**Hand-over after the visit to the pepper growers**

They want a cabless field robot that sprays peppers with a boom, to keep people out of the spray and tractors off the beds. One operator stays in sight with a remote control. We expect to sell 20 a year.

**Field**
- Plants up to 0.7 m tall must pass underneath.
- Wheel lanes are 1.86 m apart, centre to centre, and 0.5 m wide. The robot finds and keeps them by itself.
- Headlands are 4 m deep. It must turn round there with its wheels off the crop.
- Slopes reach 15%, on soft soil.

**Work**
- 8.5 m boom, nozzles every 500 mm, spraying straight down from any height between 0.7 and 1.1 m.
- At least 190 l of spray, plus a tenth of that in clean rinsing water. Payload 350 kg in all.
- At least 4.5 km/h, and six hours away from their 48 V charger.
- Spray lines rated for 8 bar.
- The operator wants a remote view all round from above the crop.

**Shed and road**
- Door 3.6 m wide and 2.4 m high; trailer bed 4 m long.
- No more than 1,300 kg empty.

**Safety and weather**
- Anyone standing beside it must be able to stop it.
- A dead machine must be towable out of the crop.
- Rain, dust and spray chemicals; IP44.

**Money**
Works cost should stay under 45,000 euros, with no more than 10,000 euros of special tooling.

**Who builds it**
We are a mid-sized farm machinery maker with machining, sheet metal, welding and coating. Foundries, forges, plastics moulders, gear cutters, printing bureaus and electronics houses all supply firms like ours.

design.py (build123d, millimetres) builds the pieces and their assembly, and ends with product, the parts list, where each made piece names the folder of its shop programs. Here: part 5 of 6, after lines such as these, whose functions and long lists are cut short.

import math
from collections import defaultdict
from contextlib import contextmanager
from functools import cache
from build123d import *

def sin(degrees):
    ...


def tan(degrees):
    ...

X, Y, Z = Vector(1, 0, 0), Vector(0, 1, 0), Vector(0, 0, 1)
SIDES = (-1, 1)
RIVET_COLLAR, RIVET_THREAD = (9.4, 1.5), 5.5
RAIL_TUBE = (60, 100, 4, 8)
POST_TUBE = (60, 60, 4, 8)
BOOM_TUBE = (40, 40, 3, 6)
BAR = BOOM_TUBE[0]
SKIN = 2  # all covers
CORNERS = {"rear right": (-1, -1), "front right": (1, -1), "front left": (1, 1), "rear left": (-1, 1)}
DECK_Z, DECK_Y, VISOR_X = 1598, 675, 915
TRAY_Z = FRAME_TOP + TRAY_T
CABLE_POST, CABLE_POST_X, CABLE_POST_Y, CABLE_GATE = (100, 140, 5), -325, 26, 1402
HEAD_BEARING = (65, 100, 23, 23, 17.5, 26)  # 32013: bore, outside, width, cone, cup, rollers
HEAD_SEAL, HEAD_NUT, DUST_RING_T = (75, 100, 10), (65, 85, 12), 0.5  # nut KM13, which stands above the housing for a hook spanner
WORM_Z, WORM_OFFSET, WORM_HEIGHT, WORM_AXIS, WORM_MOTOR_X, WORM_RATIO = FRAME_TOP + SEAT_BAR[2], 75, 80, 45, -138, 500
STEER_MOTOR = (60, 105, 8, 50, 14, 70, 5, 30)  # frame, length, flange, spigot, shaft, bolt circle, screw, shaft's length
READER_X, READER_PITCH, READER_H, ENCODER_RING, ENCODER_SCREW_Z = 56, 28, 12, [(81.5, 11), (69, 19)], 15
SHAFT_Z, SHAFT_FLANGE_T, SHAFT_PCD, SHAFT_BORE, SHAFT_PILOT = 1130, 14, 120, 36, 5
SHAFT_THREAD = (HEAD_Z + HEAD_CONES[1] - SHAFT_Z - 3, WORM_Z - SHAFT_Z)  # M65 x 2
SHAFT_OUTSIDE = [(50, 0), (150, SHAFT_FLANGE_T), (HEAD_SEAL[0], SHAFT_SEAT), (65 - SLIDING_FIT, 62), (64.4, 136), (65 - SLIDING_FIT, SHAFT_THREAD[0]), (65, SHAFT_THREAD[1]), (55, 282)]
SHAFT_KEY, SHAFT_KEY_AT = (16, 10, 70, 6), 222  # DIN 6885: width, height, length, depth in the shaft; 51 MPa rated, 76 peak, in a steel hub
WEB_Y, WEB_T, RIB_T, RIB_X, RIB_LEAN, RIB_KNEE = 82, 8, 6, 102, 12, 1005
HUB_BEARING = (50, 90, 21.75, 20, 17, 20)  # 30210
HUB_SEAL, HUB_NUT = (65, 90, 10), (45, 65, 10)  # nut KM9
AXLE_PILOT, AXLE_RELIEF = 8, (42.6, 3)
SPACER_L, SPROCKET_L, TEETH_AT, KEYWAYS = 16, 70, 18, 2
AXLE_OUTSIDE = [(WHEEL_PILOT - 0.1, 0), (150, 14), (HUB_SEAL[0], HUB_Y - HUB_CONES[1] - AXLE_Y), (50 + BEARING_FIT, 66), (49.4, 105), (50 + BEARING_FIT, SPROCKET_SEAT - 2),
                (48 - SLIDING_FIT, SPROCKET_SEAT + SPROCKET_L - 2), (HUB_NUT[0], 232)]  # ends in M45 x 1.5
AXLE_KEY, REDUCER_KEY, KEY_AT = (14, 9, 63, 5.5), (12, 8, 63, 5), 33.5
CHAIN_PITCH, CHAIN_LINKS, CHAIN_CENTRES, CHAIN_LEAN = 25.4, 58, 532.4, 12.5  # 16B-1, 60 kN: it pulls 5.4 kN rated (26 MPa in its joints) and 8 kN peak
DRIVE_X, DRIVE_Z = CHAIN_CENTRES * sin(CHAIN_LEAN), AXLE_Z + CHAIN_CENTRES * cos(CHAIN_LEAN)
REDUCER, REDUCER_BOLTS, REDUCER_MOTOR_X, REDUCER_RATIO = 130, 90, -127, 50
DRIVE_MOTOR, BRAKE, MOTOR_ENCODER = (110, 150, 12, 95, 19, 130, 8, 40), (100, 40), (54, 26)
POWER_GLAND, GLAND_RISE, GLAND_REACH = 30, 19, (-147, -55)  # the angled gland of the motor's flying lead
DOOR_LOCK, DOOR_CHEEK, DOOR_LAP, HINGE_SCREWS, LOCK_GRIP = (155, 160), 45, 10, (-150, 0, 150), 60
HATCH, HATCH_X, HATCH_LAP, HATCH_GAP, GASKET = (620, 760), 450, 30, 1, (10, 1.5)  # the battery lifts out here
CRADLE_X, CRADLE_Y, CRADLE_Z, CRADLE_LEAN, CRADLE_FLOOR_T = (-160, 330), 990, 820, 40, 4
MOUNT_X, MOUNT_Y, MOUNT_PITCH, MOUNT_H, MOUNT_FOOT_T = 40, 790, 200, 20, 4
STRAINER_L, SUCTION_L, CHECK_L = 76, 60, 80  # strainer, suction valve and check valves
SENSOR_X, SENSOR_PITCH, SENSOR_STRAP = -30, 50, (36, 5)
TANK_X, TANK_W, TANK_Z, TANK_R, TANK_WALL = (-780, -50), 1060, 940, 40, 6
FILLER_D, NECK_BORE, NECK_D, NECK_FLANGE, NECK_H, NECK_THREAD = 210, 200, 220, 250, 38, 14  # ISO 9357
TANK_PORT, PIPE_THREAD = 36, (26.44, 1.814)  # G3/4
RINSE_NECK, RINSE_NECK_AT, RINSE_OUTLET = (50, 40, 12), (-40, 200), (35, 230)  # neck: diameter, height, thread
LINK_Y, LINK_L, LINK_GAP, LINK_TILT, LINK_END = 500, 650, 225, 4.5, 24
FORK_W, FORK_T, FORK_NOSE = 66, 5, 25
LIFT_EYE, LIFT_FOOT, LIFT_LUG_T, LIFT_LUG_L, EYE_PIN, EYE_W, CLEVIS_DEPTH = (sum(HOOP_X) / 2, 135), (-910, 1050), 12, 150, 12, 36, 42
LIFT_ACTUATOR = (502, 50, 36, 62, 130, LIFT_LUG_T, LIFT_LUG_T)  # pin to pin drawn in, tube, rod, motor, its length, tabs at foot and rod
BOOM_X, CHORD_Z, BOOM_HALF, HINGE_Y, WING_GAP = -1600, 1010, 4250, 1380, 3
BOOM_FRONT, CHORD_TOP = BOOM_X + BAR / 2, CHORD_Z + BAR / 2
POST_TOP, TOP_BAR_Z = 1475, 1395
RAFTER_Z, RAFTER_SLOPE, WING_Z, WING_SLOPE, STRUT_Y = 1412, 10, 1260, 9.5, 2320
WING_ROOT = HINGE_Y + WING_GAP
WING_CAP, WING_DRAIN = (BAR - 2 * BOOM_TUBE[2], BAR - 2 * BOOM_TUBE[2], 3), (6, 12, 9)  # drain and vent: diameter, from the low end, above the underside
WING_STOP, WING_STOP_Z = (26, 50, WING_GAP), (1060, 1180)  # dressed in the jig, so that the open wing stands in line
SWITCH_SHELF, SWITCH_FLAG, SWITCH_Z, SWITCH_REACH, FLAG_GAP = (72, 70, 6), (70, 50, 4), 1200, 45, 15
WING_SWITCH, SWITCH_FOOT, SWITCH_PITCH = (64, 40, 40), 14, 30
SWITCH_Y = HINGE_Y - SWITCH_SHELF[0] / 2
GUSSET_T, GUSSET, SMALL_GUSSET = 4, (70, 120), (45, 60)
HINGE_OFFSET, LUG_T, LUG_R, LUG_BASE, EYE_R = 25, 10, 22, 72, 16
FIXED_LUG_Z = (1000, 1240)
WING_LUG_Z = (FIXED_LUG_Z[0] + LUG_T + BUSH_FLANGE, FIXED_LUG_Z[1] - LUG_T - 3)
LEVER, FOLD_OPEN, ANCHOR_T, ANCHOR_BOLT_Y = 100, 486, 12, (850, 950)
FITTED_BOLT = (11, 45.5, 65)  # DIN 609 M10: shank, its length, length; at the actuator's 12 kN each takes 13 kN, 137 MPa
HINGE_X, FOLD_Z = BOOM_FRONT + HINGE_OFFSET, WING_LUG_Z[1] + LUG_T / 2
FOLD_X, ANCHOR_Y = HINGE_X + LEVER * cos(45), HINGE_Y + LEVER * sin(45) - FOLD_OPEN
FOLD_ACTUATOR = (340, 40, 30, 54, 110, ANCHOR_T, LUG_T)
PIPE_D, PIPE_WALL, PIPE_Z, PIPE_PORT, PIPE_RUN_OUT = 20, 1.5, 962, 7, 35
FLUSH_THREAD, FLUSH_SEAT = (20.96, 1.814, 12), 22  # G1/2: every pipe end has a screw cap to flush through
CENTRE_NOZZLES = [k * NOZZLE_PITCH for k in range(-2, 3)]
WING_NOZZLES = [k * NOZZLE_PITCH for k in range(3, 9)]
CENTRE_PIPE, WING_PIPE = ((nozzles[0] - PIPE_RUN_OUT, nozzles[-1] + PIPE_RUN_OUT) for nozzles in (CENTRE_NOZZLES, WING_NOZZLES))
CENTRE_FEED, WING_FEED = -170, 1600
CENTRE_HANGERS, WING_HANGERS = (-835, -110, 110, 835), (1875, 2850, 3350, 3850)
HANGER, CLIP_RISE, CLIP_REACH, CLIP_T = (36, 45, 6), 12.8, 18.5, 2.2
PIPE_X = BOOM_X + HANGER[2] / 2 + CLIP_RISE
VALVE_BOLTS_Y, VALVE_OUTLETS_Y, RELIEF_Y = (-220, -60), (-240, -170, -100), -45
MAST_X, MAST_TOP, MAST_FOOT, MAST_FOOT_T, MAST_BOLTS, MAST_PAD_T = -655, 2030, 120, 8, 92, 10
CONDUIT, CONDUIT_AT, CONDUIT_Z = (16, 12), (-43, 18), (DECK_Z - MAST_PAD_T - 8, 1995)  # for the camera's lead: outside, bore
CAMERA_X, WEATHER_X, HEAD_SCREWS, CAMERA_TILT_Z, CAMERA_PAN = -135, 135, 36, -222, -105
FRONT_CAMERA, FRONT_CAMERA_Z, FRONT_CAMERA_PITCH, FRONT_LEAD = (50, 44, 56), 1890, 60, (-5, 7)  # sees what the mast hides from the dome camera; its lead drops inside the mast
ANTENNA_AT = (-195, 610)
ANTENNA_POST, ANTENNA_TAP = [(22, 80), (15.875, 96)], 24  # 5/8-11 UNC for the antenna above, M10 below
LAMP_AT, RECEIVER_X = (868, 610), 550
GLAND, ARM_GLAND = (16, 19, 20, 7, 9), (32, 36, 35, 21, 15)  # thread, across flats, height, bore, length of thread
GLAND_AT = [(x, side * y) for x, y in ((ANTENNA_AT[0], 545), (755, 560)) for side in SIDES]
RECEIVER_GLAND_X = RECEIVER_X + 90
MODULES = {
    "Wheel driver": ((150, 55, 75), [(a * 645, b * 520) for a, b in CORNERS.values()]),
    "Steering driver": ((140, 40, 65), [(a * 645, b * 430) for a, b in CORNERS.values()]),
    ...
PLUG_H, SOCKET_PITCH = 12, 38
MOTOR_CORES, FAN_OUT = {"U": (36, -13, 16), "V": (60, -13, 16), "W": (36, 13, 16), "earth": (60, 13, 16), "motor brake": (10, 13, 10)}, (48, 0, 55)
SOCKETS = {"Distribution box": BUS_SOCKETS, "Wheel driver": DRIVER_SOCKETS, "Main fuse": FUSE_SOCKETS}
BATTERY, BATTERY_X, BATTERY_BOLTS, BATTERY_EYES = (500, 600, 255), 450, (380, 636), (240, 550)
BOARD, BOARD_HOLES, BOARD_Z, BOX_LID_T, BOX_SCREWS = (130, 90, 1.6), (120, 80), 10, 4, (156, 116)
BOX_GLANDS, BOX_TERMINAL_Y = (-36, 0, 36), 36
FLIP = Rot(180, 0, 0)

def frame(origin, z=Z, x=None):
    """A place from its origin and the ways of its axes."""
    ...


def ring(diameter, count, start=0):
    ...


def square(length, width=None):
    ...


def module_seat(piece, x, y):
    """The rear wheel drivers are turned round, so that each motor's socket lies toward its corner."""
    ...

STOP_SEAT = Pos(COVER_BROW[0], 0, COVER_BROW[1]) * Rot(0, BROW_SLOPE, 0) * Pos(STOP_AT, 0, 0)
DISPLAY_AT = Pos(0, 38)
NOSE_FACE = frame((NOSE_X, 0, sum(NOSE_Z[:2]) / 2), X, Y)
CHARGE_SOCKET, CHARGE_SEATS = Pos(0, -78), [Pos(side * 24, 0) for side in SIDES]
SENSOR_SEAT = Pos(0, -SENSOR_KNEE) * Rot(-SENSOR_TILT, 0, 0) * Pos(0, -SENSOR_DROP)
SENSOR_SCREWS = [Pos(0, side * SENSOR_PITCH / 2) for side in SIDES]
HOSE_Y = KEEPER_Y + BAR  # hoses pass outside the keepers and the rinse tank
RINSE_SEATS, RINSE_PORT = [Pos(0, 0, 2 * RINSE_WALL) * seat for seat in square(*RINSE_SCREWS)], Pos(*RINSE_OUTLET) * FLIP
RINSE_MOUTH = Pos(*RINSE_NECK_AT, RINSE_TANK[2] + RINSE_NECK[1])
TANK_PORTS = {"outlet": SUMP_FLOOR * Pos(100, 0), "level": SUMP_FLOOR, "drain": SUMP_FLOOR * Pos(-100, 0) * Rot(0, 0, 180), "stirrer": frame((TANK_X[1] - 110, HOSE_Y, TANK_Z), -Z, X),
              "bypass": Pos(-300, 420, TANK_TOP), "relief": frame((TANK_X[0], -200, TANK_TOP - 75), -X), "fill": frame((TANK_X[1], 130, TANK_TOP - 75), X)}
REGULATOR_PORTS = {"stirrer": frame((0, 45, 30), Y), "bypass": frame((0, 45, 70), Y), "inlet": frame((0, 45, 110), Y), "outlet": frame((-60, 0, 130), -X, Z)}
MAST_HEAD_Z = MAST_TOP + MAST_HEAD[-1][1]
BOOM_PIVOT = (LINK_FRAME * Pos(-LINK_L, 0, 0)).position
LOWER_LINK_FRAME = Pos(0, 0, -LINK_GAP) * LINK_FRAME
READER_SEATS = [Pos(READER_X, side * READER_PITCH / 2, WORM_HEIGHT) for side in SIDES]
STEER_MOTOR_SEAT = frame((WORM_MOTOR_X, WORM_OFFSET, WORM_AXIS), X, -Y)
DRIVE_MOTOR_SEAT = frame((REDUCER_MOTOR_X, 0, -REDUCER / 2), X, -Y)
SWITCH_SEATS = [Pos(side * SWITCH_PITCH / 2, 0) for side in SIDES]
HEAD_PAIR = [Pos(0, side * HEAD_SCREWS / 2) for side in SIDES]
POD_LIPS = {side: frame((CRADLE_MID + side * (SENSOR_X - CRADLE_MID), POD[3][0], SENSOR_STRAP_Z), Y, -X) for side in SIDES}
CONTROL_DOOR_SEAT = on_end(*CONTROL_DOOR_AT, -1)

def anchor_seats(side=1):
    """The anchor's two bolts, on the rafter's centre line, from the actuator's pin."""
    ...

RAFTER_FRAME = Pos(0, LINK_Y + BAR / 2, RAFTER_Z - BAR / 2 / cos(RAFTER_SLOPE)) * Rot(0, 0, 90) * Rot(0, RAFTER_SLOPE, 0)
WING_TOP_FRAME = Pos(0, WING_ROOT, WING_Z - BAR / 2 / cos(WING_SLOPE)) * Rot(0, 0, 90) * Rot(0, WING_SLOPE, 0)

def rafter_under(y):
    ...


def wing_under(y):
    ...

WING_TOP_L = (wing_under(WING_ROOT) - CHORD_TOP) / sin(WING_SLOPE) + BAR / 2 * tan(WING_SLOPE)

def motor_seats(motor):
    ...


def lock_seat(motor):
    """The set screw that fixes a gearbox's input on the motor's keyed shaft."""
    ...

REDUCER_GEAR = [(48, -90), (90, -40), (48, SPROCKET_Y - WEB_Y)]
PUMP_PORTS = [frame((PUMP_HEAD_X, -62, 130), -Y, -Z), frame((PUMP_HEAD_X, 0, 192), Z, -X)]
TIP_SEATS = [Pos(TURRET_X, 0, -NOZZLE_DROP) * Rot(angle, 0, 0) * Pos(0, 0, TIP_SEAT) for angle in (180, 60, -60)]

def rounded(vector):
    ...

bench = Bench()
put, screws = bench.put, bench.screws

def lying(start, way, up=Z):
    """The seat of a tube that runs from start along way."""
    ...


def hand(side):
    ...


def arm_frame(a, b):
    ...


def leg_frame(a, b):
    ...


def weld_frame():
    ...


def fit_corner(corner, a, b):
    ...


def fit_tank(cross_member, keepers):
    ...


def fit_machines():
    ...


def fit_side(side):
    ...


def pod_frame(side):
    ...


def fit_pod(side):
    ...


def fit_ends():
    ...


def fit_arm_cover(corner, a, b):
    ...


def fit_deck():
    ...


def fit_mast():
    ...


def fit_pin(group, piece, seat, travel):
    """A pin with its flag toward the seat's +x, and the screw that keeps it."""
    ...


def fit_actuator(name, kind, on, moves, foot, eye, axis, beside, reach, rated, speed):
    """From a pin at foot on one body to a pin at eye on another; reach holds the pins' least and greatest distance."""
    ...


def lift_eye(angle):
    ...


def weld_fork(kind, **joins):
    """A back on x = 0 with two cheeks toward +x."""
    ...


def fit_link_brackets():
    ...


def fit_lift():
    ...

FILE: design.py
def fit_gusset(piece, y, z, along, up, to):
    """In the boom's middle plane, in the corner at (y, z)."""
    normal = along.cross(up)
    return put(piece, frame(Vector(BOOM_X, y, z) - normal * GUSSET_T / 2, normal, along), X, weld=to)


def hinge_seat(side, z, toward):
    """A lug or lever at the height z whose base runs toward the wing (1) or the centre (-1)."""
    flipped = side * toward < 0
    return Pos(HINGE_X, side * HINGE_Y, z + LUG_T * flipped) * Rot(180 * flipped, 0, 0)


def weld_hangers(side, hangers, chord):
    for y in hangers:
        put("Pipe hanger", frame((BOOM_X - HANGER[2] / 2, side * y, PIPE_Z), X, Y), -Z, weld=chord)


def fit_spray_line(group, piece, side, ends, nozzles, feed, hangers):
    """The pipe with all that is clamped on it; y is counted toward the side."""
    clips = [frame((BOOM_X + HANGER[2] / 2, side * y, PIPE_Z), X, Z) for y in hangers]
    with bench.aside(group, [X * 10, -Z * 80]):
        pipe = put(piece, lying((PIPE_X, 0, PIPE_Z), Y * side))
        for y in sorted([*nozzles, feed, *hangers]):
            seat, slide = Pos(PIPE_X, side * y, PIPE_Z), (Y * side, ends[1] - y + 50)
            if y in hangers:
                put("P-clip", clips[hangers.index(y)], *slide, clamp=pipe)
            elif y == feed:
                put("Feed saddle", seat, *slide, clamp=pipe)
            else:
                body, *_ = bench.unit([("Nozzle body", seat), ("Fine tip", seat * TIP_SEATS[1]), ("Coarse tip", seat * TIP_SEATS[2])], *slide)
                bench.join(body, clamp=pipe)
        for y, way in zip(ends, SIDES):
            with bench.at(frame((PIPE_X, side * y, PIPE_Z), Y * side * way, X)):
                put("Pipe end", travel=20, crimp=pipe)
                put("Pipe cap", Pos(0, 0, FLUSH_SEAT), travel=15)
    screws("Button screw M6x8", [clip * Pos(CLIP_REACH, 0, CLIP_T) for clip in clips])


def switch_seat(side):
    return frame((BOOM_X - BAR / 2 - SWITCH_REACH, side * SWITCH_Y, SWITCH_Z), Z, -Y)


def fit_centre_boom():
    chord = put("Centre chord", lying((BOOM_X, -HINGE_Y, CHORD_Z), Y))
    posts = []
    for side in SIDES:
        out = Y * side
        post = put("Boom post", lying((BOOM_X, side * LINK_Y, CHORD_TOP), Z, out), Z, weld=chord)
        end = put("Hinge post", lying((BOOM_X, side * (HINGE_Y - BAR / 2), CHORD_TOP), Z, out), Z, weld=chord)
        rafter = put("Rafter", Pos(BOOM_X, 0) * Rot(0, 0, 90 - 90 * side) * RAFTER_FRAME, Z, weld=[post, end])
        for z in WING_STOP_Z:
            put("Wing stop", frame((BOOM_X, side * HINGE_Y, z), out, X), weld=end)
        put("Switch shelf", switch_seat(side) * Pos(0, 0, -SWITCH_SHELF[2]), -X, weld=end)
        fit_gusset("Post gusset", side * (LINK_Y + BAR / 2), CHORD_TOP, out, Z, [post, chord])
        fit_gusset("Foot gusset", side * (HINGE_Y - BAR), CHORD_TOP, -out, Z, [end, chord])
        fit_gusset("Rafter gusset", side * (HINGE_Y - BAR), rafter_under(HINGE_Y - BAR), -out, -Z, [end, rafter])
        for z, member in zip(FIXED_LUG_Z, (chord, rafter)):
            put("Fixed lug", hinge_seat(side, z, -1), X, weld=member)
        for z in (BOOM_PIVOT.Z, BOOM_PIVOT.Z - LINK_GAP):
            with bench.at(Pos(BOOM_FRONT, side * LINK_Y, z)):
                weld_fork("Clevis", weld=post)
        for seat in anchor_seats(side):
            put("Anchor sleeve", Pos(BOOM_X, side * ANCHOR_Y, FOLD_Z) * seat, weld=rafter)
        posts.append(post)
    bar = put("Top bar", lying((BOOM_X, BAR / 2 - LINK_Y, TOP_BAR_Z), Y), -X, weld=posts)
    for y in VALVE_BOLTS_Y:
        put("Boom sleeve", frame((BOOM_X, y, TOP_BAR_Z), X), weld=bar)
    weld_hangers(1, CENTRE_HANGERS, chord)
    for side, post in zip(SIDES, posts):
        put("Post plug", Pos(BOOM_X, side * LINK_Y, POST_TOP), travel=20, press=post)
        anchor = Pos(BOOM_FRONT, side * ANCHOR_Y, FOLD_Z)
        put("Fold anchor" if side > 0 else "Fold anchor right", anchor, X)
        screws("Fitted bolt", [anchor * seat * Pos(0, 0, ANCHOR_T) for seat in anchor_seats(side)], FITTED_BOLT[2] + 3)
        screws("Nut M10", [anchor * seat * Pos(0, 0, -BAR) * FLIP for seat in anchor_seats(side)], 20)
        put("Wing switch", switch_seat(side))
        screws("Cap screw M5x20", [switch_seat(side) * Pos(0, 0, SWITCH_FOOT) * seat for seat in SWITCH_SEATS], 50)
    valves = Pos(BOOM_X - BAR / 2, 0, TOP_BAR_Z)
    bench.unit([("Valve block", valves), ("Relief knob", valves * frame((-50, VALVE_OUTLETS_Y[-1] + 80, -110), Y))], -X)
    screws("Bolt M8x50", [frame((BOOM_FRONT, y, TOP_BAR_Z), X) for y in VALVE_BOLTS_Y])
    fit_spray_line("centre line", "Centre pipe", 1, CENTRE_PIPE, CENTRE_NOZZLES, CENTRE_FEED, CENTRE_HANGERS)


def fit_wing(side):
    wing, out = f"{hand(side)} wing", Y * side
    with bench.at(body=wing), bench.aside(wing, out, 120):
        chord = put("Wing chord", lying((BOOM_X, side * WING_ROOT, CHORD_Z), out))
        post, strut = (put(piece, lying((BOOM_X, side * y, CHORD_TOP), Z, out), Z, weld=chord) for piece, y in (("Wing post", WING_ROOT + BAR / 2), ("Wing strut", STRUT_Y)))
        slope = Pos(BOOM_X, 0) * Rot(0, 0, 90 - 90 * side) * WING_TOP_FRAME
        top = put("Wing top", slope, Z, weld=[post, strut])
        put("Wing scarf", slope * Pos(WING_TOP_L, 0), weld=[chord, top])
        put("Wing cap", slope * frame((BAR / 2 * tan(WING_SLOPE) + WING_CAP[2], 0, 0), -X, Y), weld=top)
        flag_y = SWITCH_Y + WING_SWITCH[0] / 2 + FLAG_GAP + SWITCH_FLAG[2]
        put("Switch flag", frame((BOOM_X - (BAR + SWITCH_FLAG[0]) / 2, side * flag_y, SWITCH_Z + 15), -out, X), -X, weld=[post, top])
        fit_gusset("Foot gusset", side * (WING_ROOT + BAR), CHORD_TOP, out, Z, [post, chord])
        fit_gusset("Wing gusset", side * (WING_ROOT + BAR), wing_under(WING_ROOT + BAR), out, -Z, [post, top])
        lugs = [put(piece, hinge_seat(side, z, 1), X, weld=member) for piece, z, member in zip(("Wing lug", "Wing lever"), WING_LUG_Z, (chord, top))]
        weld_hangers(side, WING_HANGERS, chord)
        for lug, z, up in zip(lugs, WING_LUG_Z, SIDES):
            put("Wing bush", frame((HINGE_X, side * HINGE_Y, z + LUG_T * (up > 0)), Z * up), travel=15, press=lug)
        put("Tip plug", frame((BOOM_X, side * BOOM_HALF, CHORD_Z), out, X), travel=20, press=chord)
        fit_spray_line(f"{hand(side)} line", "Wing pipe", side, WING_PIPE, WING_NOZZLES, WING_FEED, WING_HANGERS)
    with bench.at(body="boom"):
        fit_pin(f"{wing} pin", "Wing pin", frame((HINGE_X, side * HINGE_Y, FIXED_LUG_Z[1] + LUG_T), Z, -out), 260)
    bench.joint(wing, "boom", (HINGE_X, side * HINGE_Y, FOLD_Z), Z * -side)
    fit_actuator(f"{hand(side)} fold", "Fold", "boom", wing, (FOLD_X, side * ANCHOR_Y, FOLD_Z), (FOLD_X, side * (ANCHOR_Y + FOLD_OPEN), FOLD_Z), Z, -side, (FOLD_OPEN - 2 * LEVER * sin(45), FOLD_OPEN), 6000, 7)


def fit_boom():
    with bench.at(body="boom"):
        with bench.aside("centre boom", -X, 100):
            fit_centre_boom()
        for side in SIDES:
            for level, z in (("upper", BOOM_PIVOT.Z), ("lower", BOOM_PIVOT.Z - LINK_GAP)):
                fit_pin(f"{hand(side)} {level} boom pin", "Link pin", frame((BOOM_PIVOT.X, side * (LINK_Y + FORK_W / 2), z), Y * side, -X), FORK_W + 10)
    bench.joint("boom", "upper links", BOOM_PIVOT, Y)
    for side in SIDES:
        fit_wing(side)


def fit_robot():
    fit_tank(*weld_frame())
    for corner, signs in CORNERS.items():
        fit_corner(corner, *signs)
    fit_ends()
    fit_link_brackets()
    fit_machines()
    for side in SIDES:
        fit_side(side)
        fit_pod(side)
    fit_lift()
    for corner, signs in CORNERS.items():
        fit_arm_cover(corner, *signs)
    fit_deck()
    fit_mast()
    fit_boom()


# ---------------------------------------------------------------- the product

WHITE, BLUE, DARK = "#e4e8ee paint", "#0a8cf0 paint", "#33363b paint"
BLACK = "black plastic"
MADE = [
    ("mild steel S235", WHITE, ["Rail", "Rail sleeve", "Post sleeve", "Boom sleeve", "End member", "Cross member", "Tank keeper", "Lifting post", "Lifting cap", "Link post", "Front post", "Deck rail", "Deck bar", "Rear deck bar", "Mast pad", "Rear tray", "Front tray",
                                "Cradle post", "Cradle foot", "Cradle brace", "Lashing lug", "Cradle bar", "Pod bearer", "Cradle floor", "Gearbox bar", "Cover bracket", "Cable post", "Stay", "Stay plate",
                                "Lamp tab", "Antenna tab", "Lip bar", "Heat shield",
                                "Mast", "Mast foot", "Mast head", "Mast gusset", "Pipe hanger", "Switch shelf", "Switch flag", "Foot gusset", "Post gusset", "Rafter gusset", "Wing gusset"]),
    ("structural steel S355", WHITE, ["Arm", "Arm end", "Arm pad", "Lift foot", "Bracket back", "Bracket cheek", "Clevis back", "Clevis cheek", "Link", "Link sleeve", "Floating sleeve", "Hoop leg", "Hoop top", "Hoop tie", "Lift lug",
                                      "Centre chord", "Boom post", "Top bar", "Rafter", "Hinge post", "Wing stop", "Fixed lug", "Fold anchor", "Fold anchor right", "Anchor sleeve",
                                      "Wing chord", "Wing post", "Wing strut", "Wing top", "Wing scarf", "Wing cap", "Wing lug", "Wing lever"]),
    ("structural steel S355", DARK, ["Leg box", "Leg web", "Leg rib", "Leg pad", "Stop lug", "Chain guard", "Jack block", "Shroud tab", "Tank tray", "Tank bearer", "Tank post", "Tank ear"]),
    ("structural steel S355", "zinc steel", ["Nut plate"]),
    ("steel C45", "zinc steel", ["Steering housing", "Hub housing", "Axle spacer", "End washer"]),
    ("steel C45", "steel", ["Cone spacer", "Steering spacer"]),
    ("alloy steel 42CrMo4", "zinc steel", ["Steering shaft", "Axle"]),
    ("stainless steel 304", "stainless steel", ["Link pin", "Wing pin", "Pin flag", "Centre pipe", "Wing pipe"]),
    ("aluminium 5052-H32", WHITE, ["Shroud face", "Shroud end left", "Shroud end right", "Shroud back", "Sensor strap"]),
    ("aluminium 5052-H32", BLUE, ["Arm cover left", "Arm cover right", "Arm nose", "Rear side left", "Rear side right", "Front side left", "Front side right", "Side door",
                                  "Pod", "Pod cheek", "Lock strike", "Rear panel", "Rear corner", "Control door", "Front panel", "Nose", "Nose floor", "Nose end", "Deck", "Hatch", "Service lid"]),
    ("aluminium 6061-T6", WHITE, ["Antenna post"]),
    ("HDPE", "#12305c plastic", ["Tank"]),
    ("FR4", "green", ["Spray board"]),
]
STANDARDS = {"Bolt": "ISO4017", "Cap screw": "ISO4762", "Button screw": "ISO7380", "Tapping screw": "TAPPING", "Set screw": "ISO4026", "Nut": "ISO7040", "Plain nut": "ISO4032", "Washer": "ISO7089"}


def thread(d, pitch, depth, seats, male=False):
    """Threads from each seat down its -z."""
    return [{"male": male, "d": d, "pitch": pitch, "from": rounded(seat.position), "to": rounded((seat * Pos(0, 0, -depth)).position)} for seat in seats]


def bought(name, grams, material, finish, *threads, **more):
    return {"bought": name, "grams": grams, "material": material, "finish": finish, **({"threads": sum(threads, [])} if threads else {}), **more}


def motor_threads(motor, pitch, seat):
    return thread(motor[6], pitch, 16, [seat * hole * FLIP for hole in motor_seats(motor)])

def bought_pieces():
    here = [Location()]
    drive = "brushless servo motor 48 V 1.8 kW, 110 frame, 5.8 N m at 3000 rpm, with 24 V 10 N m spring brake with latching hand release, 17 bit encoder, and flying lead with staggered single-pole 70 A plugs d 16, IP65"
    steer = "brushless servo motor 48 V 400 W, 60 frame, 1.27 N m at 3000 rpm, with 17 bit encoder, IP65"
    reducer, worm = "right-angle planetary reducer 50:1, 130 frame with four through holes, shaft 40 with two keyways, 520 N m peak", "shaft-mounted planetary and worm gearbox 500:1 with torque arm, steel hollow shaft 55, bronze rim, self-locking, hand hexagon 13, 450 N m peak"
    wheel, encoder = "tractor-tread wheel 5.50-20, 800 x 140, 8 ply, 900 kg at 10 km/h, 5 bolts on 114.3", "absolute ring encoder 18 bit, bore 55, 5 V, with sealed read head"
    lift, fold = "electric linear actuator 24 V 8 kN, 16 kN static, stroke 250, 15 mm/s, self-locking, end switches, IP66", "electric linear actuator 24 V 6 kN, 12 kN static, stroke 150, 7 mm/s, self-locking, end switches, IP66"
    camera, stop = "dome camera 1080p with pan and tilt stepper motors, PoE 18 W, IP66", "latching mushroom emergency stop switch for a 22.3 hole, 2 NC, 24 V 3 A, IP65"
    nozzle, valves = "clamp-on triple nozzle body for 20 pipe, with diaphragm drip stop, 50 mesh strainers and 110-02 fan tips", "boom section valve block, 3 solenoid valves 24 V 10 W, with 80 mesh pressure filter and relief valve, 20 bar"
    lock, lamp, box, lid = "long-reach quarter-turn lock with detents, barrel 19 x 60, cam 66", "LED work lamp 24 V 27 W, IP67, M8 stud", "die-cast enclosure 170 x 130 x 64, IP66, with glands", "vented tank lid with seal and spin-weld neck, bore 200"
    gland, arm_gland = "nylon cable gland M16 with lock nut, for 4 to 8, IP68", "split nylon cable gland M32 for plugged leads, long thread, with inserts and lock nut"
    hinge, rinse = "piano hinge 32 x 1, 420 long, stainless", "clean water tank 22 l, 690 x 130 x 300, with vented cap and G3/4 outlet"
    g34 = thread(*PIPE_THREAD, 14, here, True)
    return {
        **{f"{ring_name} {number}": bought(f"taper roller bearing {number}, {size[0]} x {size[1]} x {size[2]}", grams, "bearing steel", "steel")
           for number, size, weights in ((30210, HUB_BEARING, (178, 362)), (32013, HEAD_BEARING, (200, 430))) for ring_name, grams in zip(("Cup", "Cone"), weights)},
        "Hub seal": bought("rotary shaft seal 65 x 90 x 10, type AS, nbr", 62, "rubber", "black rubber"),
        "Steering seal": bought("rotary shaft seal 75 x 100 x 10, type AS, nbr", 70, "rubber", "black rubber"),
        "Axle nut": bought("self-locking slotted bearing nut KM9, M45x1.5", 120, "steel", "steel", thread(HUB_NUT[0], 1.5, HUB_NUT[2], [FLIP])),
        "Steering nut": bought("self-locking slotted bearing nut KM13, M65x2", 210, "steel", "steel", thread(HEAD_NUT[0], 2, HEAD_NUT[2], [FLIP])),
        "Dust ring": bought("steel sealing ring for the cone of a 32013, Nilos type AV", 20, "steel", "zinc steel"),
        "Torque bush": bought("bonded torque arm bush 12 x 30 x 24 / 20, NBR between steel sleeves, 5 kN", 55, "steel", "grey steel"),
        "Cable bush": bought("flanged plastic bush 32 x 36 x 16, flange 40", 5, "PA6", BLACK),
        **{piece: bought("parallel key DIN6885 A {} x {} x {}, steel C45".format(*key), round(key[0] * key[1] * key[2] * 0.0074), "steel C45", "steel")
           for piece, key in (("Axle key", AXLE_KEY), ("Reducer key", REDUCER_KEY), ("Steering key", SHAFT_KEY))},
        "Motor sprocket": bought("double-hub sprocket for 16B-1 chain, 12 hardened teeth, 70 long, finished bore 40, two keyways 12", 1750, "steel C45", "steel"),
        "Wheel sprocket": bought("double-hub sprocket for 16B-1 chain, 20 hardened teeth, 70 long, finished bore 48, two keyways 14", 3550, "steel C45", "steel"),
        "Chain": bought(f"roller chain 16B-1, simplex, {CHAIN_LINKS} pitches", 4000, "steel", "grey steel"),
        "Rim": bought(wheel, 11000, "steel", "#8d8f8a paint"),
        "Tyre": bought(wheel, 13000, "rubber", "black rubber"),
        "Drive stator": bought(drive, 5200, "aluminium", "black paint"),
        "Drive rotor": bought(drive, 1700, "steel", "steel"),
        "Drive brake": bought(drive, 1400, "steel", "black paint"),
        "Brake lever": bought(drive, 80, "steel", "red paint"),
        "Drive encoder": bought(drive, 150, "aluminium", BLACK),
        "Reducer case": bought(reducer, 9000, "cast iron", "dark grey paint", motor_threads(DRIVE_MOTOR, 1.25, DRIVE_MOTOR_SEAT)),
        "Reducer input": bought(reducer, 400, "steel", "steel", thread(5, 0.8, 6, [lock_seat(DRIVE_MOTOR)])),
        "Reducer output": bought(reducer, 3200, "steel", "steel", thread(16, 2, 36, [Pos(0, 0, REDUCER_GEAR[-1][1] + SPROCKET_L - 1)])),
        "Steering stator": bought(steer, 1000, "aluminium", "black paint"),
        "Steering rotor": bought(steer, 350, "steel", "steel"),
        "Steering encoder": bought(steer, 150, "aluminium", BLACK),
        "Worm case": bought(worm, 3600, "aluminium", "grey paint", thread(3, 0.5, 10, READER_SEATS), motor_threads(STEER_MOTOR, 0.8, STEER_MOTOR_SEAT)),
        "Worm input": bought(worm, 900, "steel", "steel", thread(5, 0.8, 6, [lock_seat(STEER_MOTOR)])),
        "Worm output": bought(worm, 2400, "steel", "steel"),
        "Encoder ring": bought(encoder, 330, "steel", "steel", thread(4, 0.7, 7, [frame((0, ENCODER_RING[-1][0] / 2, ENCODER_SCREW_Z), Y)])),
        "Encoder reader": bought(encoder, 32, "aluminium", BLACK),
        "Lift barrel": bought(lift, 5200, "aluminium", "aluminium"),
        "Lift rod": bought(lift, 1500, "stainless steel", "stainless steel"),
        "Fold barrel": bought(fold, 2700, "aluminium", "dark grey paint"),
        "Fold rod": bought(fold, 500, "stainless steel", "stainless steel"),
        "Clevis pin": bought("clevis pin 12 x 41 with groove for an E-clip", 42, "steel C45", "zinc steel"),
        "E-clip": {"bought": "DIN6799 10"},
        "Heavy washer": bought("heavy washer DIN7349 M10, 25 x 4", 13, "steel", "zinc steel"),
        "Fitted bolt": bought("hexagon fitted bolt DIN609 M10x65, 8.8, shank 11 k6", 58, "steel", "zinc steel", thread(10, 1.5, FITTED_BOLT[2] - FITTED_BOLT[1], [Pos(0, 0, -FITTED_BOLT[1])], True)),
        **{piece: bought(f"steel blind rivet nut M5 as set, {kind}", 1.8, "steel", "zinc steel", thread(5, 0.8, RIVET_THREAD, [Pos(0, 0, -grip - RIVET_COLLAR[1])]), set=True)
           for piece, kind, grip in (("Rivet nut", "reduced head, grip to 3", BOOM_TUBE[2]), ("Long rivet nut", "reduced head, grip 3 to 5.5", RAIL_TUBE[2]), ("Hatch nut", "flat head, grip to 3", SKIN))},
        "Link bush": bought("flanged composite bush 20 x 23 x 16.5, flange 30", 16, "steel, bronze and PTFE", "grey steel"),
        "Wing bush": bought("flanged composite bush 20 x 23 x 11.5, flange 30", 12, "steel, bronze and PTFE", "grey steel"),
        "Post plug": bought("ribbed tube end plug for tube 40 x 40", 12, "LDPE", "white plastic"),
        "Tip plug": bought("ribbed tube end plug for tube 40 x 40, orange", 12, "LDPE", "#f08030 plastic"),
        "P-clip": bought("rubber-lined pipe clip 20, one screw M6", 16, "zinc steel", "zinc steel"),
        "Pipe end": bought("press adaptor 20 x G1/2 male, stainless, with FKM ring", 40, "stainless steel", "stainless steel", thread(*FLUSH_THREAD, [Pos(0, 0, FLUSH_SEAT)], True)),
        "Pipe cap": bought("winged flushing cap G1/2 with FKM gasket, 20 bar", 9, "PP", BLACK, thread(*FLUSH_THREAD, here)),
        "Nozzle body": bought(nozzle, 95, "PP", BLACK, thread(16, 1.5, 8, [seat * Pos(0, 0, 8) for seat in TIP_SEATS[1:]], True)),
        "Fine tip": bought(nozzle, 6, "acetal", "#2f8f96 plastic", thread(16, 1.5, 8, [FLIP])),
        "Coarse tip": bought(nozzle, 6, "acetal", "#e8d070 plastic", thread(16, 1.5, 8, [FLIP])),
        "Feed saddle": bought("clamp-on feed saddle for 20 pipe, 13 hose tail", 40, "PP", BLACK),
        "Valve block": bought(valves, 2600, "PA6-GF30", "#3a4048 plastic", thread(8, 1.25, 15, [frame((0, y, 0), X) for y in VALVE_BOLTS_Y]), thread(24, 2, 18, [frame((-50, VALVE_OUTLETS_Y[-1] + 98, -110), Y)], True)),
        "Relief knob": bought(valves, 150, "PA6-GF30", "#7a2a30 plastic", thread(24, 2, 20, [FLIP])),
        "Tank boss": bought("spin-weld boss G3/4, polyethylene", 18, "HDPE", BLACK, thread(*PIPE_THREAD, 8 + TANK_WALL, [Pos(0, 0, 8)])),
        "Tank valve": bought("angle ball valve G3/4 with 19 hose tail", 160, "PP", BLACK, g34),
        "Hose tail": bought("hose tail 19, G3/4 with seal", 25, "PP", BLACK, g34),
        "Jet stirrer": bought("floor jet stirrer G3/4, jet 3.5, with check valve and angled 19 hose tail", 50, "PP", BLACK, g34),
        "Level sensor": bought("hydrostatic level sensor G3/4, 24 V, 4-20 mA", 180, "stainless steel", "stainless steel", g34),
        "Lid ring": bought(lid, 300, "HDPE", BLACK, thread(NECK_D, 6, NECK_THREAD, [Pos(0, 0, NECK_H)], True)),
        "Tank lid": bought(lid, 260, "PP", BLACK, thread(NECK_D, 6, NECK_THREAD, [Pos(0, 0, NECK_H)])),
        "Filler basket": bought("basket strainer for a 200 neck, 220 deep, 18 mesh", 200, "PP", "white plastic"),
        "Filler collar": bought("membrane grommet for a 250 hole in 2 sheet and a 220 neck, EPDM", 70, "rubber", "black rubber"),
        "Tank pad": bought("self-adhesive EPDM foam pad 100 x 28 x 16, firm", 9, "foam", "black foam"),
        "Fill coupling": bought("dry-break fill coupling 1 inch with check valve and cap, 25 hose tail, M12 stud", 260, "PP", BLACK, thread(12, 1.75, 22, here, True)),
        "Fill tail": bought("hose tail 25, G3/4 with seal", 25, "PP", BLACK, g34),
        "Exhaust outlet": bought("exhaust outlet with spark arrester for 25 metal hose, M12 stud", 420, "stainless steel", "grey steel", thread(12, 1.75, 22, here, True)),
        "Pump": bought("diaphragm spray pump 48 V 500 W, 30 l/min, 8 bar, with CAN driver", 12500, "aluminium", "dark grey paint", thread(*PIPE_THREAD, 18, [port * Pos(0, 0, 20) for port in PUMP_PORTS])),
        "Strainer": bought("suction strainer G3/4, 50 mesh", 320, "PP", BLACK, g34, thread(*PIPE_THREAD, 16, [Pos(0, 0, STRAINER_L)])),
        "Suction valve": bought("three-way L-port ball valve G3/4 with off position and two 19 hose tails", 230, "PP", BLACK, g34),
        "Check valve": bought("non-return valve G3/4, opens at 0.1 bar, FKM seat, with 19 hose tail", 70, "PP", BLACK, g34),
        "Rinse tank": bought(rinse, 2900, "HDPE", "white plastic", thread(*PIPE_THREAD, 16, [RINSE_PORT]), thread(RINSE_NECK[0], 4, RINSE_NECK[2], [RINSE_MOUTH], True)),
        "Rinse cap": bought(rinse, 25, "PP", "blue plastic", thread(RINSE_NECK[0], 4, RINSE_NECK[2], here)),
        "Tank strip": bought("self-adhesive EPDM foam strip 320 x 28 x 16, firm", 29, "foam", "black foam"),
        "Flow meter": bought("turbine flow meter with pressure sensor G3/4, 24 V, 2-40 l/min, 16 bar, with 19 hose tail", 280, "PP", BLACK, g34),
        "Generator": bought("petrol range extender 48 V DC 2 kW, electric and recoil start, CAN, ignition stop input, filler with spill cup", 27000, "aluminium", "#2a2a2c paint"),
        "Rubber mount": bought("rubber buffer mount 30 x 20 M8, stud 20 mm and tapped hole", 40, "rubber", "black rubber", thread(8, 1.25, 20, here, True), thread(8, 1.25, 9, [Pos(0, 0, MOUNT_H)])),
        "Battery": bought("LiFePO4 battery 48 V 200 Ah, 200 A, 400 A peak, with protection, thermistors, CAN, covered posts and four lifting eyes, IP65", 85000, "steel", "black paint"),
        "Wheel driver": bought("servo driver 48 V 50 A, 100 A peak, CAN, safe torque off, brake output with its own 24 V input, keyed single-pole motor sockets, IP65", 950, "aluminium", "black paint"),
        "Steering driver": bought("servo driver 48 V 15 A, 30 A peak, CAN, second encoder input, IP65", 450, "aluminium", "black paint"),
        "Actuator driver": bought("three-channel DC motor driver 24 V 3 x 15 A, CAN, IP65", 350, "aluminium", "black paint"),
        "Main switch": bought("lockable battery isolator switch 48 V 300 A with two early-break auxiliary contacts, IP65", 380, "PA6", "red plastic"),
        "Main fuse": bought("battery fuse box 80 V: main fuse 250 A, two 63 A ways, minus bar and 6 keyed sockets, IP65", 750, "PA6", BLACK),
        "Distribution box": bought("power distribution box 48 V with two-channel safety relay, two contactors 250 A in series, two 24 V relays 30 A, precharge, fused ways and 27 keyed sockets, IP65", 3900, "PA6", BLACK),
        "Horn": bought("warning sounder 24 V 5 W, 105 dB, IP67", 180, "PA6", BLACK),
        "Converter": bought("DC-DC converter 48 V to 24 V 30 A, fused outputs, IP65", 900, "aluminium", "aluminium"),
        "Navigation computer": bought("fanless navigation computer 24 V 40 W with RTK receiver, IMU and two PoE ports, IP65", 1900, "aluminium", "dark grey paint"),
        "Vehicle controller": bought("vehicle controller 24 V 10 W, 2 x CAN, safety inputs, lamp outputs, IP65", 500, "aluminium", "black paint"),
        "Regulating valve": bought("motor regulating valve 24 V with full-bore bypass and a stirrer branch off its inlet, 19 hose tails, G3/4 outlet, 20 bar", 900, "PA6-GF30", BLACK, thread(*PIPE_THREAD, 18, [REGULATOR_PORTS["outlet"]])),
        "Controller box": bought(box, 650, "aluminium", "grey paint", thread(3, 0.5, 8, [Pos(0, 0, BOARD_Z) * seat for seat in square(*BOARD_HOLES)]),
                                 thread(4, 0.7, 14, [Pos(0, 0, MODULES["Controller box"][0][2]) * seat for seat in square(*BOX_SCREWS)])),
        "Controller lid": bought(box, 230, "aluminium", "grey paint"),
        "Display": bought("panel touch display 5 inch 24 V 5 W, IP65", 450, "ABS", "#8a9096 plastic"),
        "Charge socket": bought("charging socket 48 V 50 A with two pilot contacts that a plug opens, and cap, IP67", 90, "PA6", "light grey plastic"),
        "Camera bell": bought(camera, 1300, "aluminium", "white paint", thread(5, 0.8, 10, HEAD_PAIR)),
        "Camera turret": bought(camera, 500, "PC", BLACK),
        "Camera ball": bought(camera, 550, "PC", BLACK),
        "Camera lens": bought(camera, 20, "glass", "#39434d plastic"),
        "Front camera": bought("fixed camera 1080p with 90 degree lens, PoE 4 W, sealed base with two ears, IP66", 260, "aluminium", "white paint"),
        "Weather sensor": bought("wind, temperature and humidity sensor 24 V, RS485", 160, "ASA", "white plastic", thread(5, 0.8, 10, HEAD_PAIR)),
        "Antenna": bought("multi-band GNSS survey antenna 150, 5/8-11 socket, TNC", 400, "ASA", "white plastic", thread(ANTENNA_POST[-1][0], 2.309, 20, [FLIP])),
        "Work lamp": bought(lamp, 480, "aluminium", "black paint", thread(8, 1.25, 13, here, True)),
        "Lamp lens": bought(lamp, 24, "PC", "clear"),
        "Receiver": bought("remote control and correction data radio 24 V with two-channel wireless stop, IP67", 420, "aluminium", "#4a6f9c paint"),
        "Lidar": bought("obstacle lidar 24 V 8 W, Ethernet, IP67", 350, "aluminium", "black paint"),
        "Crop sensor": bought("multispectral crop canopy sensor 24 V, RS485, IP67", 420, "aluminium", "#dfe5ea paint", thread(4, 0.7, 10, SENSOR_SCREWS)),
        "Stop body": bought(stop, 14, "PA6", BLACK, thread(22, 1.5, 13, here, True)),
        "Stop head": bought(stop, 14, "PA6", "#e8603c plastic"),
        "Stop contacts": bought(stop, 30, "PA6", BLACK, thread(22, 1.5, 11, [Pos(0, 0, -SKIN)])),
        "Handle": bought("recessed pull handle 145 x 66", 45, "ABS", "#a9b4c4 plastic"),
        "Seam hinge": bought("panel hinge 44 x 26, stainless", 20, "stainless steel", "stainless steel"),
        "Fixed leaf": bought(hinge, 85, "stainless steel", "stainless steel"),
        "Door leaf": bought(hinge, 65, "stainless steel", "stainless steel"),
        "Hatch gasket": bought("self-adhesive EPDM foam tape 10 x 1.5", 6, "foam", "black foam"),
        "Service gasket": bought("self-adhesive EPDM foam tape 10 x 1.5, 800 long", 2, "foam", "black foam"),
        "Conduit": bought("slit corrugated conduit 16, PA6, UV-proof, 415 long", 20, "nylon", BLACK),
        "Conduit tie": bought("cable tie 8 x 300 with a saddle clip for conduit 16, PA66, UV-proof", 5, "nylon", BLACK, flexible=True),
        "Wing switch": bought("inductive proximity switch 24 V, 40 x 40 block, range 20, IP67", 130, "PBT", BLACK),
        "Pod plug": bought("blind grommet for a 90 hole in 2 sheet, NBR, blue", 50, "rubber", "#0a8cf0 rubber"),
        "Lock plug": bought(lock, 28, "zinc", "chrome"),
        "Lock barrel": bought(lock, 45, "zinc", "chrome", thread(19, 1, LOCK_GRIP, here, True)),
        "Lock nut": bought(lock, 4, "steel", "zinc steel", thread(19, 1, 3, [FLIP])),
        "Lock cam": bought(lock, 18, "steel", "zinc steel"),
        "Eye bolt": bought("forged lifting eye M16, 700 kg", 273, "steel", "zinc steel", thread(16, 2, 27, here, True)),
        "Grommet": bought("cable grommet for a 25 hole in 5 plate, bore 21, EPDM", 3, "rubber", "black rubber"),
        "Leg grommet": bought("cable grommet for a 50 hole in 5 plate, bore 46, EPDM", 7, "rubber", "black rubber"),
        "Panel grommet": bought("cable grommet for a 25 hole in 2 sheet, bore 21, EPDM", 2, "rubber", "black rubber"),
        "Cable gland": bought(gland, 6, "PA6", BLACK, thread(GLAND[0], 1.5, GLAND[4], here, True)),
        "Arm gland": bought(arm_gland, 32, "PA6", BLACK, thread(ARM_GLAND[0], 1.5, ARM_GLAND[4], here, True)),
        "Arm gland nut": bought(arm_gland, 6, "PA6", BLACK, thread(ARM_GLAND[0], 1.5, 7, [FLIP])),
        "Gland nut": bought(gland, 2, "PA6", BLACK, thread(GLAND[0], 1.5, 5, [FLIP])),
    }


def all_pieces():
    pieces = {piece: {"folder": piece.lower().replace(" ", "_"), "material": material, "finish": finish} for material, finish, names in MADE for piece in names}
    pieces["Axle"]["threads"] = thread(HUB_NUT[0], 1.5, AXLE_OUTSIDE[-1][1] - AXLE_OUTSIDE[-2][1] - AXLE_RELIEF[1], [Pos(0, 0, AXLE_OUTSIDE[-1][1])], True)
    pieces["Steering shaft"]["threads"] = thread(HEAD_NUT[0], 2, SHAFT_THREAD[1] - SHAFT_THREAD[0], [Pos(0, 0, SHAFT_THREAD[1])], True)
    pieces["Antenna post"]["threads"] = thread(ANTENNA_POST[1][0], 2.309, ANTENNA_POST[1][1] - ANTENNA_POST[0][1], [Pos(0, 0, ANTENNA_POST[1][1])], True)
    pieces |= bought_pieces()
    for piece in bench.places.keys() - pieces.keys():
        kind, size = piece.rsplit(" ", 1)
        pieces[piece] = {"bought": f"{STANDARDS[kind]} {size}"}
    return {piece: pieces[piece] for piece in bench.places}


def on(body, place, *points):
    """Corners of a cable's way, in a frame of that body."""
    return [(body, (place * Pos(*point)).position) for point in points]


def fixed(*points):
    return on("frame", Location(), *points)


def cable(d, corners, finish="black rubber"):
    """Runs straight from corner to corner and bends round each, at a little over three diameters' radius (a hose's loops wider)."""
    corners = [corner for corner, before in zip(corners, [None] + corners) if not before or (corner[1] - before[1]).length > 1]
    points = [point for _, point in corners]
    legs = [q - p for p, q in zip(points, points[1:])]
    wanted = [0, *[(12 if body != "frame" and d in HOSES else 3.2) * d * tan(before.get_angle(after) / 2) for (body, _), before, after in zip(corners[1:], legs, legs[1:])], 0]
    shares = [min(1, (leg.length - 1) / max(first + second, 1)) for leg, first, second in zip(legs, wanted, wanted[1:])]
    through = [(corners[0][0], points[0], legs[0])]
    for k, (before, after) in enumerate(zip(legs, legs[1:]), 1):
        back = wanted[k] * min(shares[k - 1:k + 1])
        if back > 1:
            through += [(corners[k][0], points[k] - before.normalized() * back, before), (corners[k][0], points[k] + after.normalized() * back, after)]
        else:
            through.append((corners[k][0], points[k], after))
    through.append((corners[-1][0], points[-1], legs[-1]))
    return {"d": d, "finish": finish, "through": [[body, [round(v, 1) for v in at], rounded(way.normalized())] for body, at, way in through]}


def plug(piece, socket, z, copy=0):
    """From a module's plug, named or so far along its strip, up to the height z."""
    size, places = MODULES[piece]
    along, across = SOCKETS[piece][socket][:2] if piece in SOCKETS else (socket, 0)
    return on("frame", module_seat(piece, *places[copy]), (along, across, size[2] + PLUG_H), (along, across, z - TRAY_Z))


def gland(k, side, z):
    """From a terminal of the spray board out through its gland, and up to the height z."""
    at, x = Pos(*MODULES["Controller box"][1][0], TRAY_Z), BOX_GLANDS[k]
    return on("frame", at, (x, side * BOX_TERMINAL_Y, BOARD_Z + BOARD[2]), (x, side * BOX_TERMINAL_Y, 24), (x, side * 92, 24), (x, side * 92, z - TRAY_Z))


BUS = "Distribution box"
HOSES = (19, 26, 32)
INSERT_HOLES = [tuple(seat.position)[:2] for seat in ring(12.4, 5)]  # in the gland that takes the five thin leads of a corner
MACHINE_Z = CRADLE_Z + BAR / 2 + CRADLE_FLOOR_T + MOUNT_H
LANE_X, LANE_Y = 70, 385  # cables cross between tank and battery, and run over the one and beside the other


def trunk(d, start, end):
    """Joins two risers along the lanes."""
    p, q = start[-1][1], end[-1][1]

    def lane(point):
        return math.copysign(max(abs(point.Y), LANE_Y), point.Y or 1)
    way = [(p.X, lane(p), p.Z)] * (abs(p.Y) < LANE_Y - 50) + [(LANE_X, lane(p), p.Z), (LANE_X, lane(q), q.Z)] * (lane(p) * lane(q) < 0) + [(q.X, lane(q), q.Z)] * (abs(q.Y) < LANE_Y - 50)
    return cable(d, start + fixed(*way) + end[::-1])


def corner_cables(k, corner, a, b):
    arm, leg, body = arm_frame(a, b), leg_frame(a, b), f"{corner} leg"
    top, motor_y, axis, reader_z = SHAFT_Z + SHAFT_OUTSIDE[-1][1], WEB_Y - REDUCER / 2, WORM_Z + WORM_AXIS, WORM_Z + WORM_HEIGHT + 6
    power, signal = -a * b, a * b  # the sides of the arm that the two glands lie on
    flange_x, lead_z = DRIVE_X + REDUCER_MOTOR_X, DRIVE_Z + DRIVE_MOTOR[0] / 2 + GLAND_RISE
    encoder_x = flange_x - DRIVE_MOTOR[1] - BRAKE[1] - MOTOR_ENCODER[1] / 2
    driver, tops = module_seat("Wheel driver", *MODULES["Wheel driver"][1][k]), MODULES["Wheel driver"][0][2] + PLUG_H

    def gripped(hole, z):
        """From the bay at the height z out through the gland of the thin leads."""
        y, gate = signal * CABLE_POST_Y + INSERT_HOLES[hole][0], CABLE_GATE + INSERT_HOLES[hole][1]
        return fixed((a * 650, b * 555, z), (a * 650, b * 640, z)) + on("frame", arm, (CABLE_POST_X - 40, y, gate), (CABLE_POST_X + 70, y, gate))
    cables = [
        *[cable(7 if size == 16 else 5, plug("Wheel driver", core, TRAY_Z + tops + 12, k) + on("frame", driver, (FAN_OUT[0] + (x - FAN_OUT[0]) / 8, y / 3, tops + FAN_OUT[2] - 12), (FAN_OUT[0] + (x - FAN_OUT[0]) / 8, y / 3, tops + FAN_OUT[2])))
          for core, (x, y, size) in MOTOR_CORES.items()],
        cable(20, on("frame", driver, (*FAN_OUT[:2], tops + FAN_OUT[2]), (*FAN_OUT[:2], 1550 - TRAY_Z))
              + on("frame", arm, (CABLE_POST_X - 48, power * CABLE_POST_Y, CABLE_GATE), (CABLE_POST_X + 70, power * CABLE_POST_Y, CABLE_GATE), (-125, 3 * power, top + 40), (4, 3 * power, top + 40))
              + on(body, arm, (4, 3 * power, SHAFT_Z)) + on(body, leg, (2, 8, lead_z), (flange_x + GLAND_REACH[1], motor_y, lead_z))),
        cable(6, plug("Wheel driver", "encoder", 1430, k) + gripped(0, 1430) + on("frame", arm, (-125, 11 * signal, top + 40), (0, 11 * signal, top + 40))
              + on(body, arm, (0, 11 * signal, SHAFT_Z + 100)) + on(body, leg, (0, -13, SHAFT_Z), (0, -14, lead_z + 14), (encoder_x + 60, -14, lead_z + 14), (encoder_x, motor_y, lead_z + 14), (encoder_x, motor_y, DRIVE_Z + MOTOR_ENCODER[0] / 2 + 8))),
    ]
    for d, x, reach, along, hole in ((8, 47.5 - STEER_MOTOR[1], STEER_MOTOR[0] / 2 + 14, 0, 1), (5, -STEER_MOTOR[1] - MOTOR_ENCODER[1] / 2, MOTOR_ENCODER[0] / 2 + 8, 20, 2)):
        end = on("frame", arm, (WORM_MOTOR_X + x, -70, axis), (WORM_MOTOR_X + x, WORM_OFFSET - reach, axis))
        cables.append(cable(d, plug("Steering driver", a * along, 1410, k) + gripped(hole, 1410) + end))
    cables.append(cable(5, plug("Steering driver", a * 40, 1410, k) + gripped(3, 1410) + on("frame", arm, (-150, -60, reader_z), (51, -60, reader_z), (51, -19, reader_z))))
    stop = on("frame", arm * STOP_SEAT, (0, -19, -35), (0, -85, -35)) + on("frame", arm, (-140, -85, 1380)) + gripped(4, 1450)[::-1] + fixed((a * 640, b * 475, 1450))
    cables.append(trunk(6, stop, plug(BUS, f"{corner} stop", 1450)))
    cables += [trunk(d, plug(BUS, f"{corner} {use}", z), plug(piece, socket, z, k))
               for d, use, piece, socket, z in ((17, "wheel", "Wheel driver", "feed", 1490 + 18 * k), (6, "brake", "Wheel driver", "brake", 1440), (8, "steering", "Steering driver", -a * 55, 1476))]
    cables += [trunk(5, plug("Vehicle controller", 20 * a + 8 * b, 1465), plug("Steering driver", -a * 30, 1465, k)), cable(5, plug("Steering driver", -a * 20, 1410, k) + plug("Wheel driver", "CAN", 1410, k)[::-1])]
    return cables


def body_cables():
    deck, battery_top, computer = DECK_Z + SKIN, TRAY_Z + BATTERY[2] + 14, "Navigation computer"
    regulator, hatch = Pos(*MODULES["Regulating valve"][1][0], TRAY_Z), deck + HATCH_GAP + SKIN
    posts = [(BATTERY_X - BATTERY[0] / 2 + 50, side * 220) for side in SIDES]
    cables = [
        cable(14, fixed((posts[0][0], posts[0][1] - 12, battery_top - 7), (posts[0][0], -330, battery_top - 7)) + plug("Main fuse", "plus", battery_top - 7)[::-1], "red rubber"),
        cable(14, plug("Main fuse", "switch", 1440) + plug("Main switch", 15, 1440)[::-1], "red rubber"),
        cable(14, plug("Main switch", -15, 1440) + plug(BUS, "plus", 1440)[::-1], "red rubber"),
        cable(14, fixed((posts[1][0] - 12, posts[1][1], battery_top - 7), (150, posts[1][1], battery_top - 7), (150, -350, 1572)) + plug("Main fuse", "minus", 1572)[::-1]),
        cable(14, plug("Main fuse", "bus minus", 1470) + plug(BUS, "minus", 1470)[::-1]),
        cable(6, plug("Main switch", 0, 1415) + plug(BUS, "main switch", 1415)[::-1]),
        *[cable(8, plug(BUS, socket, 1425) + plug("Converter", along, 1425)[::-1]) for socket, along in (("48 V out", -45), ("24 V in", 20))],
        trunk(8, plug(BUS, "actuators", 1455), plug("Actuator driver", -30, 1455)),
        trunk(5, plug("Vehicle controller", -4, 1435), plug("Horn", 0, 1435)),
        *[trunk(d, plug("Converter", along, z), plug(piece, -30, z)) for d, along, z, piece in ((6, -20, 1430, computer), (8, 0, 1440, "Vehicle controller"))],
        trunk(6, plug("Converter", 40, 1420), gland(2, -1, 1420)),
        cable(5, plug(computer, 0, 1400) + plug("Vehicle controller", 0, 1400)[::-1]),
        trunk(5, plug("Vehicle controller", -50, 1470), plug("Actuator driver", -10, 1470)),
        trunk(5, plug("Vehicle controller", -60, 1410), gland(1, -1, 1410)),
        trunk(5, plug("Vehicle controller", 50, 1445), plug(BUS, "CAN", 1445)),
        cable(6, gland(1, 1, 1510) + plug("Regulating valve", 0, 1510)[::-1]),
        trunk(5, on("frame", CONTROL_DOOR_SEAT * DISPLAY_AT, (0, 0, SKIN - 35), (0, 0, -90)), plug("Vehicle controller", -40, 1470)),
        cable(17, on("frame", CONTROL_DOOR_SEAT * CHARGE_SOCKET, (0, 0, SKIN - 32), (0, 0, -56)) + fixed((-690, -300, 1440), (-480, -420, 1470)) + plug("Main fuse", "charger", 1470)[::-1]),
        cable(5, on("frame", CONTROL_DOOR_SEAT * CHARGE_SOCKET, (0, 12, SKIN - 32), (0, 12, -56)) + fixed((-690, -300, 1455), (-480, -405, 1485)) + plug(BUS, "pilot", 1485)[::-1]),
        *[cable(d, on("frame", Pos(MOUNT_X, -MOUNT_Y, MACHINE_Z), (200, 0, z), (345, 0, z)) + fixed((385, -470, MACHINE_Z + z), (x, -470, MACHINE_Z + z), (x, -470, high)) + plug(*socket, high)[::-1])
          for d, socket, x, z, high in ((17, ("Main fuse", "generator"), 70, 150, 1500), (6, (BUS, "ignition"), 50, 130, 1545))],
        trunk(10, fixed((-40, MOUNT_Y, 1056), (-40, MOUNT_Y, 1305), (-40, 540, 1305), (-40, 520, 1515)), plug(BUS, "pump", 1515)),
        trunk(5, fixed((-55, MOUNT_Y, 1056), (-55, MOUNT_Y, 1305), (-55, 540, 1305), (-55, 520, 1425)), plug("Vehicle controller", -66, 1425)),
        cable(5, fixed((posts[1][0] + 60, 220, battery_top - 14), (posts[1][0] + 60, 220, 1575), (posts[1][0] + 60, 340, 1575)) + plug("Vehicle controller", 6, 1575)[::-1]),
        cable(5, on("frame", regulator * REGULATOR_PORTS["outlet"], (70, 0, 40), (105, 0, 40)) + fixed((-745, -372, 1525)) + gland(0, -1, 1525)[::-1]),
        cable(5, on("frame", TANK_PORTS["level"], (0, 13, 44), (0, 140, 44), (60, HOSE_Y, 0), (480, HOSE_Y, 0)) + fixed((15, -HOSE_Y, 1400), (-520, -HOSE_Y, 1400)) + gland(2, 1, 1400)[::-1]),
        cable(6, on("frame", NOSE_FACE, (0, 0, 0), (0, 0, -310)) + fixed((740, 370, 1492)) + plug(computer, 80, 1492)[::-1]),
        cable(5, fixed((RECEIVER_X + 45, 0, hatch + 42), (RECEIVER_GLAND_X, 0, hatch + 42), (RECEIVER_GLAND_X, 0, 1570), (RECEIVER_GLAND_X, -LANE_Y, 1570)) + plug(BUS, "radio", 1570)[::-1]),
    ]
    round_head = [(-75, 48, MAST_HEAD_Z + 22), (CONDUIT_AT[0] - 8, 48, MAST_TOP), (*CONDUIT_AT, CONDUIT_Z[1] + 14), (*CONDUIT_AT, 1535)]
    down_mast = [(40, 0, MAST_HEAD_Z + 22), (5, 0, MAST_TOP + 20), (5, 0, 1535)]
    for x, down, along in ((CAMERA_X, round_head, -80), (WEATHER_X, down_mast, -70)):
        way = [(x, 0, MAST_HEAD_Z), (x, 0, MAST_HEAD_Z + 22), *down]
        cables.append(trunk(5, on("frame", Pos(MAST_X, 0), *way), plug(computer, along, 1535)))
    front_lead = [(POST_TUBE[0] / 2, FRONT_LEAD[1], FRONT_CAMERA_Z), (*FRONT_LEAD, FRONT_CAMERA_Z), (*FRONT_LEAD, 1535)]
    cables.append(trunk(5, on("frame", Pos(MAST_X, 0), *front_lead), plug(computer, 60, 1535)))
    for side, antenna, lamp in zip(SIDES, GLAND_AT[:2], GLAND_AT[2:4]):
        socket = (ANTENNA_AT[0], side * (ANTENNA_AT[1] - 40))
        sensor = on("frame", pod_frame(side) * POD_LIPS[side] * SENSOR_SEAT, (0, 42, -25), (0, 80, -25))
        cables += [
            trunk(5, fixed((*socket, deck + ANTENNA_POST[0][1] + 4), (*socket, deck + 66), (*antenna, deck + 42), (*antenna, 1525)), plug(computer, -55 + 5 * side, 1525)),
            trunk(5, fixed((LAMP_AT[0] - 38, side * LAMP_AT[1], deck + 60), (*lamp, deck + 60), (*lamp, 1540), (700, side * 480, 1540)), plug("Vehicle controller", 40 + 4 * side, 1540)),
            trunk(5, sensor + fixed((SENSOR_X, side * 1020, 1170), (-122, side * 960, 1170), (-122, side * 555, 1170), (-122, side * 555, 1420)), plug(computer, 40 + 5 * side, 1420)),
        ]
    return cables


def boom_cables():
    def across(side, y, z):
        """Out of the rear opening and along a lower link to the centre frame."""
        return fixed((-770, y, z), (-900, y, z)) + on(f"{hand(side)} lower link", LOWER_LINK_FRAME, (-170, side * 400, -50), (-520, side * 440, -50))
    foot = Vector(LIFT_FOOT[0], 0, LIFT_FOOT[1])
    gearbox = foot + (lift_eye(-LINK_TILT) - foot).normalized() * (CLEVIS_DEPTH + 22)
    valves = Pos(BOOM_X - BAR / 2, 0, TOP_BAR_Z)
    cables = [
        cable(8, plug("Actuator driver", 10, 1420) + fixed((-770, 80, 1420), (-880, 90, 1420)) + on("lift barrel", Pos(gearbox), (30, 110, 0), (0, LIFT_ACTUATOR[3] / 2 + 2, 0))),
        cable(8, gland(0, 1, 1390) + across(1, 260, 1390) + on("boom", valves, (90, 380, -190), (-52, 120, -10), (-52, VALVE_OUTLETS_Y[-1], 30), (-52, VALVE_OUTLETS_Y[-1], -22))),
    ]
    for side in SIDES:
        loop = on("boom", Location(), (FOLD_X, side * 620, 1190), (FOLD_X, side * 800, 1110), (FOLD_X, side * (ANCHOR_Y + 65), 1130))
        end = on(f"{hand(side)} fold barrel", Location(), (FOLD_X, side * (ANCHOR_Y + 65), FOLD_Z - FOLD_ACTUATOR[3] / 2 - 2))
        cables.append(cable(7, plug("Actuator driver", 35 + 8 * side, 1375) + across(side, 120 + 170 * side, 1375) + loop + end, "white plastic"))
        along = [(BOOM_X, side * y, rafter_under(y) - 8) for y in (700, HINGE_Y - 190)] + [(BOOM_X - BAR / 2 - SWITCH_REACH, side * (SWITCH_Y - back), SWITCH_Z + WING_SWITCH[2] / 2) for back in (80, WING_SWITCH[0] / 2)]
        cables.append(cable(5, plug("Actuator driver", -32 + 12 * side, 1387) + across(side, 105 + 170 * side, 1387) + on("boom", Location(), (FOLD_X, side * 600, 1170), *along)))
    return cables
